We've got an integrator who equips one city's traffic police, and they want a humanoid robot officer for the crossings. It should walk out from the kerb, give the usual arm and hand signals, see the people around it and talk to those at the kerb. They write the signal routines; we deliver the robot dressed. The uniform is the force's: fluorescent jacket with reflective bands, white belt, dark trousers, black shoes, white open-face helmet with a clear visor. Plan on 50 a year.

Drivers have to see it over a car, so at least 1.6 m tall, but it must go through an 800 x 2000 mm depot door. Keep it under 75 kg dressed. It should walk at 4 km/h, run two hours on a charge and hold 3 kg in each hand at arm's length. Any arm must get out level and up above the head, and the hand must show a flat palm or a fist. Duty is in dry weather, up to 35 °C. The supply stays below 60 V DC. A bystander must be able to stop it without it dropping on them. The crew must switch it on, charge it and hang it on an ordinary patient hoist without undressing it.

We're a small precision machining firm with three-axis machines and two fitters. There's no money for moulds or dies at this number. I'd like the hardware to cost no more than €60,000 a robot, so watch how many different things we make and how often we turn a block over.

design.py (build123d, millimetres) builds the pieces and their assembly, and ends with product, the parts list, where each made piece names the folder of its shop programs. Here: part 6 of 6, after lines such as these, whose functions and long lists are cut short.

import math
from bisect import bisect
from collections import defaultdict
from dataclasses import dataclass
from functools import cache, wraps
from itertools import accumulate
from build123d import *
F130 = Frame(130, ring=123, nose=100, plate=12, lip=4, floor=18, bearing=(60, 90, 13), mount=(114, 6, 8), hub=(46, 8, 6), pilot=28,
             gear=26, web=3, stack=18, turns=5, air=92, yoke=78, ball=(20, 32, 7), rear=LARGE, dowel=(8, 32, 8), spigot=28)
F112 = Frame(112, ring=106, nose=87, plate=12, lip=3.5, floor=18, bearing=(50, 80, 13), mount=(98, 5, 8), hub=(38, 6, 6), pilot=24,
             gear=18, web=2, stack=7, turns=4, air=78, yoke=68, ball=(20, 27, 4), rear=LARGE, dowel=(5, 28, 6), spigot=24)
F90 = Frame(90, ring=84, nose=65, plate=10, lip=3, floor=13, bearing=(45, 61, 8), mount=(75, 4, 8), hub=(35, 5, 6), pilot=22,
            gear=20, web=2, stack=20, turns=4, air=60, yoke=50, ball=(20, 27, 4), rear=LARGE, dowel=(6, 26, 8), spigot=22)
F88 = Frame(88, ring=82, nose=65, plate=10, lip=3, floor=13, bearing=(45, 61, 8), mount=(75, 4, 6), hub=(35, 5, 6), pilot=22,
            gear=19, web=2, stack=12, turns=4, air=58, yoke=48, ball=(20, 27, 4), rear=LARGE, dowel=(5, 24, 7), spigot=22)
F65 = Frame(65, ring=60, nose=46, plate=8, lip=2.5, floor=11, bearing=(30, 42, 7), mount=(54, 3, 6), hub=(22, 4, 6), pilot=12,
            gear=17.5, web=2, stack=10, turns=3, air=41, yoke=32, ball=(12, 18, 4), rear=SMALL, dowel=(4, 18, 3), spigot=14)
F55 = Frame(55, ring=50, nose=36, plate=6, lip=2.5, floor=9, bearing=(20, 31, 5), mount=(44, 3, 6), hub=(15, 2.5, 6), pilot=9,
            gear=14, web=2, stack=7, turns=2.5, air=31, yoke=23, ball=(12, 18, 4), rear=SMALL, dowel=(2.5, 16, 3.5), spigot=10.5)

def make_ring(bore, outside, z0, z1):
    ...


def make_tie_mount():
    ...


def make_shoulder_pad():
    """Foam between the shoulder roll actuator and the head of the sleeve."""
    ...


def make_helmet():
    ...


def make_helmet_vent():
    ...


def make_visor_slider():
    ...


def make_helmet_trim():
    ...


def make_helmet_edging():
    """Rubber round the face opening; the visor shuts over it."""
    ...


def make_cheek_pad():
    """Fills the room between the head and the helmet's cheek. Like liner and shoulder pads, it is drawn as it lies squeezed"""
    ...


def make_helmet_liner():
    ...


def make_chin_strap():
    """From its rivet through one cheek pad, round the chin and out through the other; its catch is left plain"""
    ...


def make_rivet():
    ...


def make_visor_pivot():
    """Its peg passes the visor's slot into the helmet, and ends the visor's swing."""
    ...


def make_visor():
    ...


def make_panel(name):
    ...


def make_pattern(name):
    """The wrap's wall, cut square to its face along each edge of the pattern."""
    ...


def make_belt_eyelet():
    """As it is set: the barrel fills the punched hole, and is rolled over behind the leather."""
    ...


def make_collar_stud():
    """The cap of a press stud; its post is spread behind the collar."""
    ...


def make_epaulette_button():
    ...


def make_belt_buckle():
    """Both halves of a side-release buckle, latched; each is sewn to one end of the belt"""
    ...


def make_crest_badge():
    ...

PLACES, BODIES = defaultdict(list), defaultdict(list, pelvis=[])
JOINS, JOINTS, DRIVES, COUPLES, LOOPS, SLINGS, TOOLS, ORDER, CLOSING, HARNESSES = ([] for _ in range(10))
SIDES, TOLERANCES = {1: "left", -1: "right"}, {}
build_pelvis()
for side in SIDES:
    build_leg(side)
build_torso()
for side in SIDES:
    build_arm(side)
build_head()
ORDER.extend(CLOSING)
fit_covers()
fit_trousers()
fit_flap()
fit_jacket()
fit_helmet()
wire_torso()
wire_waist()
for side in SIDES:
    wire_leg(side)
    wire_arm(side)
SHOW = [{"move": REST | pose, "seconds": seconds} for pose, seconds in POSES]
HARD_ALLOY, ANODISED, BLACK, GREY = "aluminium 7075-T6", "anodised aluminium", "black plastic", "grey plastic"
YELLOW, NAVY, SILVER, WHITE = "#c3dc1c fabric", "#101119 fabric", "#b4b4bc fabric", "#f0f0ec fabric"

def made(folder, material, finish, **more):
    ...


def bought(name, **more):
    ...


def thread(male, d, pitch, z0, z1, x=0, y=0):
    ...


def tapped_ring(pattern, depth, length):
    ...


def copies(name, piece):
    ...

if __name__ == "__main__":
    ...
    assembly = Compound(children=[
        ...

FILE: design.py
        *copies("Knee panel left", make_pattern("Knee panel")),  # Knee panel left
        *copies("Knee panel back left", make_pattern("Knee panel back")),  # Knee panel back left
        *copies("Knee pad left", make_pattern("Knee pad")),  # Knee pad left
        *copies("Hip pad left", make_pattern("Hip pad")),  # Hip pad left
        *copies("Shoulder badge", make_pattern("Shoulder badge")),  # Shoulder badge
        *copies("Shoulder reflector", make_pattern("Shoulder reflector")),  # Shoulder reflector
        *copies("Cuff band left", make_pattern("Cuff band")),  # Cuff band left
        *copies("Cuff band right", make_pattern("Cuff band", -1)),  # Cuff band right
        *copies("Cuff left", make_pattern("Cuff")),  # Cuff left
        *copies("Cuff right", make_pattern("Cuff", -1)),  # Cuff right
        *copies("Flank tab", make_pattern("Flank tab")),  # Flank tab
        *copies("Hip cap front right", make_panel("Hip cap front", -1)),  # Hip cap front right
        *copies("Hip cap back right", make_panel("Hip cap back", -1)),  # Hip cap back right
        *copies("Trouser thigh right", make_pattern("Trouser thigh", -1)),  # Trouser thigh right
        *copies("Trouser leg right", make_pattern("Trouser leg", -1)),  # Trouser leg right
        *copies("Hip panel right", make_pattern("Hip panel", -1)),  # Hip panel right
        *copies("Hip panel back right", make_pattern("Hip panel back", -1)),  # Hip panel back right
        *copies("Knee panel right", make_pattern("Knee panel", -1)),  # Knee panel right
        *copies("Knee panel back right", make_pattern("Knee panel back", -1)),  # Knee panel back right
        *copies("Knee pad right", make_pattern("Knee pad", -1)),  # Knee pad right
        *copies("Hip pad right", make_pattern("Hip pad", -1)),  # Hip pad right
        *copies("Crest badge", make_crest_badge()),  # Crest badge
        *copies("Shoulder pad left", make_shoulder_pad(1)),  # Shoulder pad left
        *copies("Sleeve head left", make_panel("Sleeve head")),  # Sleeve head left
        *copies("Upper sleeve inner left", make_panel("Upper sleeve inner")),  # Upper sleeve inner left
        *copies("Lower sleeve inner left", make_panel("Lower sleeve inner")),  # Lower sleeve inner left
        *copies("Upper sleeve outer left", make_panel("Upper sleeve outer")),  # Upper sleeve outer left
        *copies("Lower sleeve outer left", make_panel("Lower sleeve outer")),  # Lower sleeve outer left
        *copies("Epaulette left", make_panel("Epaulette")),  # Epaulette left
        *copies("Shoulder pad right", make_shoulder_pad(-1)),  # Shoulder pad right
        *copies("Sleeve head right", make_panel("Sleeve head", -1)),  # Sleeve head right
        *copies("Upper sleeve inner right", make_panel("Upper sleeve inner", -1)),  # Upper sleeve inner right
        *copies("Lower sleeve inner right", make_panel("Lower sleeve inner", -1)),  # Lower sleeve inner right
        *copies("Upper sleeve outer right", make_panel("Upper sleeve outer", -1)),  # Upper sleeve outer right
        *copies("Lower sleeve outer right", make_panel("Lower sleeve outer", -1)),  # Lower sleeve outer right
        *copies("Epaulette right", make_panel("Epaulette", -1)),  # Epaulette right
        *copies("Collar", make_pattern("Collar")),  # Collar
        *copies("Epaulette button", make_epaulette_button()),  # Epaulette button
        *copies("Collar stud", make_collar_stud()),  # Collar stud
        *copies("Belt", make_pattern("Belt")),  # Belt
        *copies("Belt eyelet", make_belt_eyelet()),  # Belt eyelet
        *copies("Belt buckle", make_belt_buckle()),  # Belt buckle
        *copies("Belt loop", make_pattern("Belt loop")),  # Belt loop
        *copies("Helmet", make_helmet()),  # Helmet
        *copies("Helmet liner", make_helmet_liner()),  # Helmet liner
        *copies("Chin strap", make_chin_strap()),  # Chin strap
        *copies("Rivet", make_rivet()),  # Rivet
        *copies("Cheek pad left", make_cheek_pad(1)),  # Cheek pad left
        *copies("Cheek pad right", make_cheek_pad(-1)),  # Cheek pad right
        *copies("Helmet vent left", make_helmet_vent(1)),  # Helmet vent left
        *copies("Helmet vent right", make_helmet_vent(-1)),  # Helmet vent right
        *copies("Visor slider", make_visor_slider()),  # Visor slider
        *copies("Helmet trim", make_helmet_trim()),  # Helmet trim
        *copies("Helmet edging", make_helmet_edging()),  # Helmet edging
        *copies("Insert M4", make_ring(4, 5, -6, 0)),  # Insert M4
        *copies("Visor", make_visor()),  # Visor
        *copies("Friction washer", make_ring(12, 18, 0, 3)),  # Friction washer
        *copies("Visor pivot", make_visor_pivot()),  # Visor pivot
        *copies("Tie mount", make_tie_mount()),  # Tie mount
    ])

    product = {
        "name": "Traffic police humanoid robot",
        "yearly": 50,
        "pieces": {
            "Pelvis top": made("pelvis_top", HARD_ALLOY, "black anodised aluminium"),
            "Housing 88": made("housing_88", HARD_ALLOY, "black anodised aluminium"),
            "Output bearing 88 outer": bought("crossed roller bearing RA4508 45x61x8", material="steel", grams=40),
            "Output bearing 88 inner": bought("crossed roller bearing RA4508 45x61x8", material="steel", grams=32),
            "Output seal 88": bought("shaft seal NBR 51x58", material="rubber NBR", finish="black rubber"),
            "Output flange 88": made("output_flange_88", "steel C45", "blackened steel"),
            "Reducer P88 50 ring": bought("compound planetary reducer set 82 mm, 50:1", material="steel", grams=150, threads=tapped_ring(F88.mount, F88.floor, F88.gear)),
            "Reducer P88 50 output": bought("compound planetary reducer set 82 mm, 50:1", material="steel", grams=150, threads=tapped_ring(F88.hub, F88.seat, F88.tap)),
            "Reducer P88 50 input": bought("compound planetary reducer set 82 mm, 50:1", material="steel", grams=15),
            "Front shield 88": made("front_shield_88", HARD_ALLOY, ANODISED),
            "Rotor bearing 20x27x4 outer": bought("ball bearing 6704-2Z 20x27x4", material="steel", grams=3.5),
            "Rotor bearing 20x27x4 inner": bought("ball bearing 6704-2Z 20x27x4", material="steel", grams=2.4),
            "Rotor shaft 88": made("rotor_shaft_88", "steel C45", "blackened steel"),
            "Rotor 88": bought("frameless brushless motor 83x12, 48 V, 1.4 N m", material="steel", grams=62),
            "Stator 88": bought("frameless brushless motor 83x12, 48 V, 1.4 N m", material="steel", finish="copper", grams=210),
            "Rear shield 88": made("rear_shield_88", HARD_ALLOY, ANODISED),
            "Wave washer 18": bought("wave washer for a 18 mm bearing, free height 1.5", material="spring steel", flexible=True, grams=0.1),
            "Wave washer 27": bought("wave washer for a 27 mm bearing, free height 1.5", material="spring steel", flexible=True, grams=0.2),
            "Wave washer 32": bought("wave washer for a 32 mm bearing, free height 1.5", material="spring steel", flexible=True, grams=0.3),
            "Thermal pad": bought("thermal gap pad 4 mm, ultra-soft, 6 W/mK, die-cut", material="silicone", finish="grey rubber"),
            "Motor encoder ring large": bought("multipole encoder ring magnet on a steel disc 20x46x1.2", finish="dark grey plastic", grams=12),
            "Cable tube 88": made("cable_tube_88", "aluminium 6061-T6", "aluminium"),
            "Output encoder ring large": bought("diametral encoder ring magnet 14x19x2.5", finish="dark grey plastic", grams=2.4),
            "Driver board large": made("driver_board_large", "FR4", "green"),
            "Cable guide large": made("cable_guide_large", "PA12", BLACK),
            "Actuator cap large": made("actuator_cap_large", "PA12", BLACK),
            "Screw M2.5x10": bought("ISO4762 M2.5x10"),
            "Torso base": made("torso_base", HARD_ALLOY, "black anodised aluminium"),
            "Screw M4x16": bought("ISO4762 M4x16"),
            "Screw M5x30": bought("ISO4762 M5x30"),
            "Pelvis plate": made("pelvis_plate", "aluminium 6061-T6", ANODISED),
            "Screw M6x16": bought("ISO4762 M6x16"),
            "Housing 130": made("housing_130", HARD_ALLOY, "black anodised aluminium"),
            "Output bearing 130 outer": bought("crossed roller bearing RB6013 60x90x13", material="steel", grams=160),
            "Output bearing 130 inner": bought("crossed roller bearing RB6013 60x90x13", material="steel", grams=110),
            "Output seal 130": bought("shaft seal NBR 71x87", material="rubber NBR", finish="black rubber"),
            "Output flange 130": made("output_flange_130", "steel C45", "blackened steel"),
            "Reducer P130 36 ring": bought("compound planetary reducer set 123 mm, 36:1", material="steel", grams=420, threads=tapped_ring(F130.mount, F130.floor, F130.gear)),
            "Reducer P130 36 output": bought("compound planetary reducer set 123 mm, 36:1", material="steel", grams=430, threads=tapped_ring(F130.hub, F130.seat, F130.tap)),
            "Reducer P130 36 input": bought("compound planetary reducer set 123 mm, 36:1", material="steel", grams=35),
            "Front shield 130": made("front_shield_130", HARD_ALLOY, ANODISED),
            "Rotor bearing 20x32x7 outer": bought("ball bearing 6804-2Z 20x32x7", material="steel", grams=12),
            "Rotor bearing 20x32x7 inner": bought("ball bearing 6804-2Z 20x32x7", material="steel", grams=6),
            "Rotor shaft 130": made("rotor_shaft_130", "steel C45", "blackened steel"),
            "Rotor 130": bought("frameless brushless motor 124x18, 48 V, 5 N m", material="steel", grams=170),
            "Stator 130": bought("frameless brushless motor 124x18, 48 V, 5 N m", material="steel", finish="copper", grams=560),
            "Rear shield 130": made("rear_shield_130", HARD_ALLOY, ANODISED),
            "Cable tube 130": made("cable_tube_130", "aluminium 6061-T6", "aluminium"),
            "Hip plate": made("hip_plate", HARD_ALLOY, ANODISED),
            "Screw M6x20": bought("ISO4762 M6x20"),
            "Hip bracket left": made("hip_bracket_left", HARD_ALLOY, ANODISED),
            "Screw M8x40": bought("ISO4762 M8x40"),
            "Housing 90": made("housing_90", HARD_ALLOY, "black anodised aluminium"),
            "Output bearing 90 outer": bought("crossed roller bearing RA4508 45x61x8", material="steel", grams=40),
            "Output bearing 90 inner": bought("crossed roller bearing RA4508 45x61x8", material="steel", grams=32),
            "Output seal 90": bought("shaft seal NBR 51x58", material="rubber NBR", finish="black rubber"),
            "Output flange 90": made("output_flange_90", "steel C45", "blackened steel"),
            "Reducer P90 40 ring": bought("compound planetary reducer set 84 mm, 40:1", material="steel", grams=175, threads=tapped_ring(F90.mount, F90.floor, F90.gear)),
            "Reducer P90 40 output": bought("compound planetary reducer set 84 mm, 40:1", material="steel", grams=170, threads=tapped_ring(F90.hub, F90.seat, F90.tap)),
            "Reducer P90 40 input": bought("compound planetary reducer set 84 mm, 40:1", material="steel", grams=16),
            "Front shield 90": made("front_shield_90", HARD_ALLOY, ANODISED),
            "Rotor shaft 90": made("rotor_shaft_90", "steel C45", "blackened steel"),
            "Rotor 90": bought("frameless brushless motor 85x20, 48 V, 2.5 N m", material="steel", grams=105),
            "Stator 90": bought("frameless brushless motor 85x20, 48 V, 2.5 N m", material="steel", finish="copper", grams=340),
            "Rear shield 90": made("rear_shield_90", HARD_ALLOY, ANODISED),
            "Cable tube 90": made("cable_tube_90", "aluminium 6061-T6", "aluminium"),
            "Housing 112": made("housing_112", HARD_ALLOY, "black anodised aluminium"),
            "Output bearing 112 outer": bought("crossed roller bearing RB5013 50x80x13", material="steel", grams=160),
            "Output bearing 112 inner": bought("crossed roller bearing RB5013 50x80x13", material="steel", grams=110),
            "Output seal 112": bought("shaft seal NBR 61x77", material="rubber NBR", finish="black rubber"),
            "Output flange 112": made("output_flange_112", "steel C45", "blackened steel"),
            "Reducer P112 20 ring": bought("compound planetary reducer set 106 mm, 20:1", material="steel", grams=230, threads=tapped_ring(F112.mount, F112.floor, F112.gear)),
            "Reducer P112 20 output": bought("compound planetary reducer set 106 mm, 20:1", material="steel", grams=230, threads=tapped_ring(F112.hub, F112.seat, F112.tap)),
            "Reducer P112 20 input": bought("compound planetary reducer set 106 mm, 20:1", material="steel", grams=14),
            "Front shield 112": made("front_shield_112", HARD_ALLOY, ANODISED),
            "Rotor shaft 112": made("rotor_shaft_112", "steel C45", "blackened steel"),
            "Rotor 112": bought("frameless brushless motor 107x7, 48 V, 1.4 N m", material="steel", grams=55),
            "Stator 112": bought("frameless brushless motor 107x7, 48 V, 1.4 N m", material="steel", finish="copper", grams=190),
            "Rear shield 112": made("rear_shield_112", HARD_ALLOY, ANODISED),
            "Cable tube 112": made("cable_tube_112", "aluminium 6061-T6", "aluminium"),
            "Pin 5x24": bought("ISO2338 5x24"),
            "Pin 2.5x16": bought("ISO2338 2.5x16"),
            "Pin 3x12": bought("ISO2338 3x12"),
            "Pin 4x12": bought("ISO2338 4x12"),
            "Pin 4x18": bought("ISO2338 4x18"),
            "Pin 5x14": bought("ISO2338 5x14"),
            "Pin 5x28": bought("ISO2338 5x28"),
            "Pin 6x14": bought("ISO2338 6x14"),
            "Pin 6x26": bought("ISO2338 6x26"),
            "Pin 8x32": bought("ISO2338 8x32"),
            "Pin 16x28": bought("ISO2338 16x28"),
            "Reducer P88 20 ring": bought("compound planetary reducer set 82 mm, 20:1", material="steel", grams=150, threads=tapped_ring(F88.mount, F88.floor, F88.gear)),
            "Reducer P88 20 output": bought("compound planetary reducer set 82 mm, 20:1", material="steel", grams=150, threads=tapped_ring(F88.hub, F88.seat, F88.tap)),
            "Reducer P88 20 input": bought("compound planetary reducer set 82 mm, 20:1", material="steel", grams=15),
            "Hip yoke": made("hip_yoke", HARD_ALLOY, ANODISED),
            "Hip cheek rear": made("hip_cheek_rear", HARD_ALLOY, ANODISED),
            "Hip cheek front": made("hip_cheek_front", HARD_ALLOY, ANODISED),
            "Hip bush": bought("flanged PTFE-lined bronze bush 16x18x12", material="bronze"),
            "Hip cover left": made("hip_cover_left", "PA12", BLACK),
            "Hip cover right": made("hip_cover_right", "PA12", BLACK),
            "Screw M4x30": bought("ISO4762 M4x30"),
            "Screw M5x35": bought("ISO4762 M5x35"),
            "Thigh head": made("thigh_head", HARD_ALLOY, ANODISED),
            "Thigh plate": made("thigh_plate", HARD_ALLOY, ANODISED),
            "Shin plate": made("shin_plate", HARD_ALLOY, ANODISED),
            "Screw M8x35": bought("ISO4762 M8x35"),
            "Shin post": made("shin_post", HARD_ALLOY, ANODISED),
            "Calf plate": made("calf_plate", HARD_ALLOY, ANODISED),
            "Ankle crank": made("ankle_crank", HARD_ALLOY, ANODISED),
            "Screw M5x25": bought("ISO4762 M5x25"),
            "Screw M5x20": bought("ISO4762 M5x20"),
            "Screw M6x40": bought("ISO4762 M6x40"),
            "Housing 65": made("housing_65", HARD_ALLOY, "black anodised aluminium"),
            "Output bearing 65 outer": bought("crossed roller bearing 30x42x7", material="steel", grams=18),
            "Output bearing 65 inner": bought("crossed roller bearing 30x42x7", material="steel", grams=14),
            "Output seal 65": bought("shaft seal NBR 34x39", material="rubber NBR", finish="black rubber"),
            "Output flange 65": made("output_flange_65", "steel C45", "blackened steel"),
            "Reducer P65 30 ring": bought("compound planetary reducer set 60 mm, 30:1", material="steel", grams=55, threads=tapped_ring(F65.mount, F65.floor, F65.gear)),
            "Reducer P65 30 output": bought("compound planetary reducer set 60 mm, 30:1", material="steel", grams=75, threads=tapped_ring(F65.hub, F65.seat, F65.tap)),
            "Reducer P65 30 input": bought("compound planetary reducer set 60 mm, 30:1", material="steel", grams=9),
            "Front shield 65": made("front_shield_65", HARD_ALLOY, ANODISED),
            "Rotor bearing 12x18x4 outer": bought("ball bearing 6701-2Z 12x18x4", material="steel", grams=2),
            "Rotor bearing 12x18x4 inner": bought("ball bearing 6701-2Z 12x18x4", material="steel", grams=1.1),
            "Rotor shaft 65": made("rotor_shaft_65", "steel C45", "blackened steel"),
            "Rotor 65": bought("frameless brushless motor 61x10, 48 V, 0.55 N m", material="steel", grams=32),
            "Stator 65": bought("frameless brushless motor 61x10, 48 V, 0.55 N m", material="steel", finish="copper", grams=105),
            "Rear shield 65": made("rear_shield_65", HARD_ALLOY, ANODISED),
            "Motor encoder ring small": bought("multipole encoder ring magnet on a steel disc 12x28x1.2", finish="dark grey plastic", grams=4.5),
            "Cable tube 65": made("cable_tube_65", "aluminium 6061-T6", "aluminium"),
            "Output encoder ring small": bought("diametral encoder ring magnet 8x12x2.5", finish="dark grey plastic", grams=1.2),
            "Driver board small": made("driver_board_small", "FR4", "green"),
            "Cable guide small": made("cable_guide_small", "PA12", BLACK),
            "Actuator cap small": made("actuator_cap_small", "PA12", BLACK),
            "Ankle yoke": made("ankle_yoke", HARD_ALLOY, "black anodised aluminium"),
            "Ankle pin": bought("ISO2338 10x18"),
            "Screw M3x12": bought("ISO4762 M3x12"),
            "Ankle bush": bought("flanged PTFE-lined bronze bush 10x12x9", material="bronze"),
            "Fork plate": made("fork_plate", HARD_ALLOY, ANODISED),
            "Screw M6x30": bought("ISO4762 M6x30"),
            "Foot plate": made("foot_plate", HARD_ALLOY, ANODISED),
            "Foot bracket": made("foot_bracket", HARD_ALLOY, ANODISED),
            "Toe bracket": made("toe_bracket", HARD_ALLOY, ANODISED),
            "Screw M5x16": bought("ISO4762 M5x16"),
            "Insert M3": bought("INSERT M3x5"),
            "Screw M3x8": bought("ISO4762 M3x8"),
            "Sole": made("sole", "rubber", "black rubber"),
            "Shoe quarter": made("shoe_quarter", "leather", "#262626 leather"),
            "Shoe mudguard": made("shoe_mudguard", "leather", "#262626 leather"),
            "Shoe vamp": made("shoe_vamp", "leather", "#303030 leather"),
            "Shoe counter": made("shoe_counter", "leather", "#303030 leather"),
            "Screw M4x25": bought("ISO4762 M4x25"),
            "Ankle bridge": made("ankle_bridge", HARD_ALLOY, ANODISED),
            "Screw M5x12": bought("ISO4762 M5x12"),
            "Push rod": made("push_rod", HARD_ALLOY, ANODISED),
            "Crank pin": made("crank_pin", "alloy steel 42CrMo4", "blackened steel"),
            "Yoke pin": made("yoke_pin", "alloy steel 42CrMo4", "blackened steel"),
            "Circlip": bought("circlip DIN 471 10x1", material="spring steel", flexible=True),
            "Thigh cover inner left": made("thigh_cover_inner_left", "PA12", BLACK),
            "Shin cover inner left": made("shin_cover_inner_left", "PA12", BLACK),
            "Thigh cover outer left": made("thigh_cover_outer_left", "PA12", BLACK),
            "Shin cover outer left": made("shin_cover_outer_left", "PA12", BLACK),
            "Hip bracket right": made("hip_bracket_right", HARD_ALLOY, ANODISED),
            "Thigh cover inner right": made("thigh_cover_inner_right", "PA12", BLACK),
            "Shin cover inner right": made("shin_cover_inner_right", "PA12", BLACK),
            "Thigh cover outer right": made("thigh_cover_outer_right", "PA12", BLACK),
            "Shin cover outer right": made("shin_cover_outer_right", "PA12", BLACK),
            "Torso back plate": made("torso_back_plate", "aluminium 6061-T6", ANODISED),
            "Shelf": made("shelf", HARD_ALLOY, ANODISED),
            "Screw M4x12": bought("ISO4762 M4x12"),
            "Spacer": bought("nylon spacer 3.2x6x6", material="PA6", finish=BLACK),
            "Power board": made("power_board", "FR4", "green"),
            "Shoulder plate": made("shoulder_plate", HARD_ALLOY, ANODISED),
            "Neck plate": made("neck_plate", HARD_ALLOY, ANODISED),
            "Housing 55": made("housing_55", HARD_ALLOY, "black anodised aluminium"),
            "Output bearing 55 outer": bought("crossed roller bearing CRBT205A 20x31x5", material="steel", grams=8),
            "Output bearing 55 inner": bought("crossed roller bearing CRBT205A 20x31x5", material="steel", grams=7),
            "Output seal 55": bought("shaft seal NBR 24x28", material="rubber NBR", finish="black rubber"),
            "Output flange 55": made("output_flange_55", "steel C45", "blackened steel"),
            "Reducer S55 80 ring": bought("strain wave reducer set size 14, 80:1", material="steel", grams=38, threads=tapped_ring(F55.mount, F55.floor, F55.gear)),
            "Reducer S55 80 output": bought("strain wave reducer set size 14, 80:1", material="steel", grams=20, threads=tapped_ring(F55.hub, F55.seat, F55.tap)),
            "Reducer S55 80 input": bought("strain wave reducer set size 14, 80:1", material="steel", grams=27),
            "Front shield 55": made("front_shield_55", HARD_ALLOY, ANODISED),
            "Rotor shaft 55": made("rotor_shaft_55", "steel C45", "blackened steel"),
            "Rotor 55": bought("frameless brushless motor 51x7, 48 V, 0.23 N m", material="steel", grams=15),
            "Stator 55": bought("frameless brushless motor 51x7, 48 V, 0.23 N m", material="steel", finish="copper", grams=62),
            "Rear shield 55": made("rear_shield_55", HARD_ALLOY, ANODISED),
            "Cable tube 55": made("cable_tube_55", "aluminium 6061-T6", "aluminium"),
            "Screw M3x16": bought("ISO4762 M3x16"),
            "Lifting eye": bought("lifting eye bolt DIN 580 M8", material="steel", threads=[thread(True, 8, 1.25, 0, -13)]),
            "Nut M8": bought("ISO4032 M8"),
            "Fan": bought("fan 40x10 12 V 1 W", finish=BLACK, grams=16),
            "Console": made("console", "PA12", BLACK),
            "Stop button": bought("emergency stop button 16 mm, 29 mm head, two normally closed contacts", finish="red plastic", grams=23, threads=[thread(True, 16, 1, 0, -14)]),
            "Button nut": bought("panel nut M16x1", material="brass", threads=[thread(False, 16, 1, 0, 4)]),
            "Power button": bought("momentary push button 16 mm, normally open", finish="stainless steel", grams=14, threads=[thread(True, 16, 1, 0, -14)]),
            "Charge socket": bought("panel socket 16 mm, two poles, 60 V 10 A, touch-proof", finish=BLACK, grams=14, threads=[thread(True, 16, 1, 0, -14)]),
            "Rear camera": bought("panel camera 16 mm, 160 degree lens, 5 V, USB", finish=BLACK, grams=20, threads=[thread(True, 16, 1, 0, -14)]),
            "Torso front plate": made("torso_front_plate", "aluminium 6061-T6", ANODISED),
            "Computer": bought("embedded computer 12 V 45 W with four CAN ports, 12 V inputs and outputs, radio and audio amplifier", material="aluminium", finish="black anodised aluminium", grams=900),
            "Computer hood": made("computer_hood", "PA12", BLACK),
            "Screw M4x8": bought("ISO4762 M4x8"),
            "Loudspeaker": bought("loudspeaker 40 mm 4 ohm 5 W", finish=BLACK, grams=55),
            "Inertial sensor": bought("inertial measurement unit 5 V, USB", finish="orange plastic", grams=25),
            "Handle": made("handle", "stainless steel 304", "#4a2f42 paint"),
            "Handle plug": made("handle_plug", "aluminium 6061-T6", ANODISED),
            "Lock nut M6": bought("ISO7040 M6"),
            "Screw M6x35": bought("ISO4762 M6x35"),
            "Battery": bought("lithium-ion battery pack 39.6 V 24 Ah 950 Wh with protection, 40 A slow fuse, thermistor, remote main switch with a 3 s delay and a hold input, and a switched charge input with a 10 A fuse", finish="dark grey plastic", grams=5500),
            "Screw M4x10": bought("ISO4762 M4x10"),
            "Shoulder bracket": made("shoulder_bracket", HARD_ALLOY, ANODISED),
            "Reducer S65 80 ring": bought("strain wave reducer set size 17, 80:1", material="steel", grams=55, threads=tapped_ring(F65.mount, F65.floor, F65.gear)),
            "Reducer S65 80 output": bought("strain wave reducer set size 17, 80:1", material="steel", grams=35, threads=tapped_ring(F65.hub, F65.seat, F65.tap)),
            "Reducer S65 80 input": bought("strain wave reducer set size 17, 80:1", material="steel", grams=45),
            "Yaw bracket": made("yaw_bracket", HARD_ALLOY, ANODISED),
            "Upper arm frame": made("upper_arm_frame", HARD_ALLOY, ANODISED),
            "Elbow bracket": made("elbow_bracket", HARD_ALLOY, ANODISED),
            "Forearm frame": made("forearm_frame", HARD_ALLOY, ANODISED),
            "Screw M2.5x20": bought("ISO4762 M2.5x20"),
            "Wrist bracket left": made("wrist_bracket_left", HARD_ALLOY, "black anodised aluminium"),
            "Palm left": made("palm_left", "PA12", BLACK),
            "Finger actuator": bought("micro linear servo actuator 12 mm stroke, 8 V, 105 N, with potentiometer", material="aluminium", grams=17),
            "Finger actuator rod": bought("micro linear servo actuator 12 mm stroke, 8 V, 105 N, with potentiometer", material="steel", grams=3),
            "Finger link": made("finger_link", "PA12", "#77787f plastic"),
            "Fingertip": made("fingertip", "PA12", "#55565c plastic"),
            "Finger coupler": made("finger_coupler", "stainless steel 304", "stainless steel"),
            "Pin 2x6": bought("hardened knurled pin 2x6", material="steel"),
            "Pin 3x14": bought("knurled pin 3x14", material="stainless steel 303"),
            "Drag plate": made("drag_plate", "stainless steel 304", "stainless steel"),
            "Drag pin 2x6": bought("hardened dowel pin ISO 8734 2x6", material="steel"),
            "Drag pin 2x14": bought("hardened dowel pin ISO 8734 2x14", material="steel"),
            "Knuckle pin": bought("knurled pin 3x80", material="stainless steel 303"),
            "Anchor pin": bought("hardened knurled pin 2x80", material="steel"),
            "Thumb servo": bought("micro gear servo 12 mm, 8 V, 0.3 N m, with encoder", material="steel", grams=13),
            "Thumb servo shaft": bought("micro gear servo 12 mm, 8 V, 0.3 N m, with encoder", material="steel", grams=1),
            "Thumb base": made("thumb_base", "PA12", BLACK),
            "Thumb link": made("thumb_link", "PA12", "#9a9ba2 paint"),
            "Thumb horn": made("thumb_horn", HARD_ALLOY, ANODISED),
            "Thumb tip": made("thumb_tip", "PA12", "#77787f plastic"),
            "Pin 2x14": bought("hardened knurled pin 2x14", material="steel"),
            "Pin 2x10": bought("hardened knurled pin 2x10", material="steel"),
            "Thumb coupler": made("thumb_coupler", "stainless steel 304", "stainless steel"),
            "Pin 3x18": bought("knurled pin 3x18", material="stainless steel 303"),
            "Pin 3x20": bought("knurled pin 3x20", material="stainless steel 303"),
            "Hand board": made("hand_board", "FR4", "green"),
            "Tapping screw": bought("TAPPING 2.2x6.5"),
            "Hand back left": made("hand_back_left", "PA12", "#9a9ba2 paint"),
            "Hand bracket": made("hand_bracket", HARD_ALLOY, "black anodised aluminium"),
            "Screw M3x10": bought("ISO4762 M3x10"),
            "Forearm cover outer left": made("forearm_cover_outer_left", "PA12", GREY),
            "Forearm cover inner left": made("forearm_cover_inner_left", "PA12", GREY),
            "Upper arm cover inner left": made("upper_arm_cover_inner_left", "PA12", GREY),
            "Upper arm cover outer left": made("upper_arm_cover_outer_left", "PA12", GREY),
            "Shoulder cover left": made("shoulder_cover_left", "PA12", GREY),
            "Wrist bracket right": made("wrist_bracket_right", HARD_ALLOY, "black anodised aluminium"),
            "Palm right": made("palm_right", "PA12", BLACK),
            "Hand back right": made("hand_back_right", "PA12", "#9a9ba2 paint"),
            "Forearm cover outer right": made("forearm_cover_outer_right", "PA12", GREY),
            "Forearm cover inner right": made("forearm_cover_inner_right", "PA12", GREY),
            "Upper arm cover inner right": made("upper_arm_cover_inner_right", "PA12", GREY),
            "Upper arm cover outer right": made("upper_arm_cover_outer_right", "PA12", GREY),
            "Shoulder cover right": made("shoulder_cover_right", "PA12", GREY),
            "Neck bracket": made("neck_bracket", HARD_ALLOY, ANODISED),
            "Head frame": made("head_frame", HARD_ALLOY, ANODISED),
            "Camera": bought("depth camera with microphones, 5 V, USB", finish=BLACK, grams=72, threads=[thread(False, 3, 0.5, 0, 5, x) for x in (-22.5, 22.5)]),
            "Face display": bought("LED matrix display 54x62, 48 V, CAN", finish=BLACK, grams=30),
            "Neck cover front": made("neck_cover_front", "PA12", BLACK),
            "Neck cover back": made("neck_cover_back", "PA12", BLACK),
            "Pelvis cover front": made("pelvis_cover_front", "PA12", BLACK),
            "Torso cover front": made("torso_cover_front", "PA12", BLACK),
            "Pelvis cover back": made("pelvis_cover_back", "PA12", BLACK),
            "Torso cover back": made("torso_cover_back", "PA12", BLACK),
            "Battery hatch": made("battery_hatch", "PA12", GREY),
            "Head shell left": made("head_shell_left", "PA12", BLACK),
            "Head shell right": made("head_shell_right", "PA12", BLACK),
            "Face window": made("face_window", "resin", "#0c0c10 plastic"),
            "Waistband front": made("waistband_front", "fabric", NAVY),
            "Jacket front left": made("jacket_front_left", "fabric", YELLOW),
            "Jacket front right": made("jacket_front_right", "fabric", YELLOW),
            "Jacket side left": made("jacket_side_left", "fabric", YELLOW),
            "Jacket side right": made("jacket_side_right", "fabric", YELLOW),
            "Flank mesh left": made("flank_mesh_left", "fabric", NAVY),
            "Flank mesh right": made("flank_mesh_right", "fabric", NAVY),
            "Reflective band front left": made("reflective_band_front_left", "fabric", SILVER),
            "Reflective band front right": made("reflective_band_front_right", "fabric", SILVER),
            "Jacket flap": made("jacket_flap", "fabric", YELLOW),
            "Reflective brace front left": made("reflective_brace_front_left", "fabric", SILVER),
            "Trouser top front left": made("trouser_top_front_left", "fabric", NAVY),
            "Reflective brace front right": made("reflective_brace_front_right", "fabric", SILVER),
            "Trouser top front right": made("trouser_top_front_right", "fabric", NAVY),
            "Waistband back": made("waistband_back", "fabric", NAVY),
            "Jacket yoke left": made("jacket_yoke_left", "fabric", YELLOW),
            "Jacket yoke right": made("jacket_yoke_right", "fabric", YELLOW),
            "Jacket nape": made("jacket_nape", "fabric", YELLOW),
            "Reflective band back": made("reflective_band_back", "fabric", SILVER),
            "Reflective brace back left": made("reflective_brace_back_left", "fabric", SILVER),
            "Trouser top back left": made("trouser_top_back_left", "fabric", NAVY),
            "Reflective brace back right": made("reflective_brace_back_right", "fabric", SILVER),
            "Trouser top back right": made("trouser_top_back_right", "fabric", NAVY),
            "Jacket zip": bought("open-end coil zip No. 5, reflective", material="fabric", finish=SILVER),
            "Elbow piping left": bought("seam piping 2 mm, left elbow", material="fabric", finish=YELLOW),
            "Elbow piping right": bought("seam piping 2 mm, right elbow", material="fabric", finish=YELLOW),
            "Groin flash left": bought("fluorescent tape 50 mm, left groin", material="fabric", finish=YELLOW),
            "Groin band left": bought("reflective tape 20 mm, left groin", material="fabric", finish=SILVER),

            "Calf zip": bought("concealed coil zip No. 3, calf", material="fabric", finish=SILVER),
            "Groin flash right": bought("fluorescent tape 50 mm, right groin", material="fabric", finish=YELLOW),
            "Groin band right": bought("reflective tape 20 mm, right groin", material="fabric", finish=SILVER),
            "Jacket zip pull": bought("webbing zip pull, jacket", material="fabric", finish=SILVER),
            "Brace piping left": bought("reflective piping 4 mm, left brace", material="fabric", finish=WHITE),
            "Brace piping right": bought("reflective piping 4 mm, right brace", material="fabric", finish=WHITE),
            "Yoke piping left": bought("reflective piping 2 mm, left yoke", material="fabric", finish=SILVER),
            "Yoke piping right": bought("reflective piping 2 mm, right yoke", material="fabric", finish=SILVER),
            "Flank piping left": bought("reflective piping 4 mm, left flank", material="fabric", finish=WHITE),
            "Sleeve patch left": bought("reflective tape 24 mm, left sleeve", material="fabric", finish=SILVER),
            "Sleeve patch right": bought("reflective tape 24 mm, right sleeve", material="fabric", finish=SILVER),
            "Flank tape left": bought("reflective tape 10 mm, left flank", material="fabric", finish=SILVER),
            "Flank tape right": bought("reflective tape 10 mm, right flank", material="fabric", finish=SILVER),
            "Underarm tape": bought("reflective tape 14 mm, underarm", material="fabric", finish=SILVER),
            "Flank piping right": bought("reflective piping 4 mm, right flank", material="fabric", finish=WHITE),
            "Side binding": bought("binding tape 10 mm, side", material="fabric", finish=NAVY),
            "Armhole gusset left": bought("elastic rib-knit band, left armhole", material="fabric", finish=NAVY),
            "Armhole gusset right": bought("elastic rib-knit band, right armhole", material="fabric", finish=NAVY),
            "Epaulette bar inner left": bought("braid 7 mm, left epaulette bar inner", material="fabric", finish=SILVER),
            "Epaulette bar inner right": bought("braid 7 mm, right epaulette bar inner", material="fabric", finish=SILVER),
            "Epaulette bar outer left": bought("braid 7 mm, left epaulette bar outer", material="fabric", finish=SILVER),
            "Epaulette bar outer right": bought("braid 7 mm, right epaulette bar outer", material="fabric", finish=SILVER),
            "Upper sleeve tape left": bought("bias tape 13 mm, left upper sleeve", material="fabric", finish=NAVY),
            "Upper sleeve tape right": bought("bias tape 13 mm, right upper sleeve", material="fabric", finish=NAVY),
            "Lower sleeve tape left": bought("bias tape 13 mm, left lower sleeve", material="fabric", finish=NAVY),
            "Lower sleeve tape right": bought("bias tape 13 mm, right lower sleeve", material="fabric", finish=NAVY),
            "Fly tape front": bought("seam tape 28 mm, front rise", material="fabric", finish=NAVY),
            "Fly tape back": bought("seam tape 28 mm, back rise", material="fabric", finish=NAVY),
            "Thigh zip": bought("concealed coil zip No. 3, thigh", material="fabric", finish=SILVER),
            "Hip zip": bought("concealed coil zip No. 3, hip", material="fabric", finish=SILVER),
            "Hip zip pull": bought("webbing zip pull, leg", material="fabric", finish=NAVY),
            "Number badge": made("number_badge", "fabric", NAVY),
            "Hip cap front left": made("hip_cap_front_left", "fabric", YELLOW),
            "Hip cap back left": made("hip_cap_back_left", "fabric", YELLOW),
            "Trouser thigh left": made("trouser_thigh_left", "fabric", NAVY),
            "Trouser leg left": made("trouser_leg_left", "fabric", NAVY),
            "Hip panel left": made("hip_panel_left", "fabric", YELLOW),
            "Hip panel back left": made("hip_panel_back_left", "fabric", YELLOW),
            "Knee panel left": made("knee_panel_left", "fabric", YELLOW),
            "Knee panel back left": made("knee_panel_back_left", "fabric", YELLOW),
            "Knee pad left": made("knee_pad_left", "fabric", SILVER),
            "Hip pad left": made("hip_pad_left", "fabric", SILVER),
            "Shoulder badge": made("shoulder_badge", "fabric", NAVY),
            "Shoulder reflector": made("shoulder_reflector", "fabric", SILVER),
            "Cuff band left": made("cuff_band_left", "fabric", SILVER),
            "Cuff band right": made("cuff_band_right", "fabric", SILVER),
            "Cuff left": made("cuff_left", "fabric", YELLOW),
            "Cuff right": made("cuff_right", "fabric", YELLOW),
            "Flank tab": made("flank_tab", "fabric", NAVY),
            "Hip cap front right": made("hip_cap_front_right", "fabric", YELLOW),
            "Hip cap back right": made("hip_cap_back_right", "fabric", YELLOW),
            "Trouser thigh right": made("trouser_thigh_right", "fabric", NAVY),
            "Trouser leg right": made("trouser_leg_right", "fabric", NAVY),
            "Hip panel right": made("hip_panel_right", "fabric", YELLOW),
            "Hip panel back right": made("hip_panel_back_right", "fabric", YELLOW),
            "Knee panel right": made("knee_panel_right", "fabric", YELLOW),
            "Knee panel back right": made("knee_panel_back_right", "fabric", YELLOW),
            "Knee pad right": made("knee_pad_right", "fabric", SILVER),
            "Hip pad right": made("hip_pad_right", "fabric", SILVER),
            "Crest badge": made("crest_badge", "fabric", NAVY),
            "Shoulder pad left": bought("tailor's shoulder pad left", material="foam", finish="black foam", grams=2),
            "Sleeve head left": made("sleeve_head_left", "fabric", YELLOW),
            "Upper sleeve inner left": made("upper_sleeve_inner_left", "fabric", YELLOW),
            "Lower sleeve inner left": made("lower_sleeve_inner_left", "fabric", YELLOW),
            "Upper sleeve outer left": made("upper_sleeve_outer_left", "fabric", YELLOW),
            "Lower sleeve outer left": made("lower_sleeve_outer_left", "fabric", YELLOW),
            "Epaulette left": made("epaulette_left", "fabric", NAVY),
            "Shoulder pad right": bought("tailor's shoulder pad right", material="foam", finish="black foam", grams=2),
            "Sleeve head right": made("sleeve_head_right", "fabric", YELLOW),
            "Upper sleeve inner right": made("upper_sleeve_inner_right", "fabric", YELLOW),
            "Lower sleeve inner right": made("lower_sleeve_inner_right", "fabric", YELLOW),
            "Upper sleeve outer right": made("upper_sleeve_outer_right", "fabric", YELLOW),
            "Lower sleeve outer right": made("lower_sleeve_outer_right", "fabric", YELLOW),
            "Epaulette right": made("epaulette_right", "fabric", NAVY),
            "Collar": made("collar", "fabric", YELLOW),
            "Epaulette button": bought("uniform button 14 mm, silver, two holes", material="ABS", finish="#d4d4d8 plastic"),
            "Collar stud": bought("press stud cap 18 mm, black", material="brass", finish="#15161c paint"),
            "Belt": made("belt", "leather", "#e6e6df leather"),
            "Belt eyelet": bought("eyelet 12 mm, nickel-plated", material="brass", finish="stainless steel"),
            "Belt buckle": bought("side-release buckle for 45 mm strap", material="acetal (POM)", finish=GREY),
            "Belt loop": made("belt_loop", "leather", "#e6e6df leather"),
            "Helmet": made("helmet", "PA12", "white paint", inside=BLACK),
            "Helmet liner": bought("helmet crown liner", material="foam", finish="black foam", grams=110),
            "Chin strap": bought("helmet chin strap, 15 mm webbing with quick release", material="fabric", finish="#101010 fabric"),
            "Rivet": bought("RIVET 4x7", set=True),
            "Cheek pad left": bought("helmet cheek pad left", material="foam", finish="black foam", grams=35),
            "Cheek pad right": bought("helmet cheek pad right", material="foam", finish="black foam", grams=35),
            "Helmet vent left": made("helmet_vent_left", "PA12", BLACK),
            "Helmet vent right": made("helmet_vent_right", "PA12", BLACK),
            "Visor slider": made("visor_slider", "PA12", BLACK),
            "Helmet trim": made("helmet_trim", "PA12", BLACK),
            "Helmet edging": bought("rubber edge trim 7x1.5, cut to length", material="rubber EPDM", finish="black rubber"),
            "Insert M4": bought("INSERT M4x6"),
            "Visor": bought("helmet visor, moulded clear polycarbonate 2 mm, hard-coated, optical class 1", material="PC", finish="clear"),
            "Friction washer": bought("rubber washer 12x18x3", material="rubber EPDM", finish="black rubber"),
            "Visor pivot": made("visor_pivot", "PA12", "dark grey plastic"),
            "Tie mount": bought("cable tie mount 8x8, bonded", material="PA6", finish=BLACK),
        },
        "bodies": BODIES, "joins": JOINS, "joints": JOINTS, "loops": LOOPS, "couples": COUPLES, "drives": DRIVES, "slings": SLINGS,
        "tools": TOOLS, "balances": True, "order": ORDER, "harnesses": HARNESSES,
        "show": SHOW, "tolerances": TOLERANCES,
        "spec": {"grams": 66000, "volts": 39.6, "watts": 450, "run_hours": 2},
    }
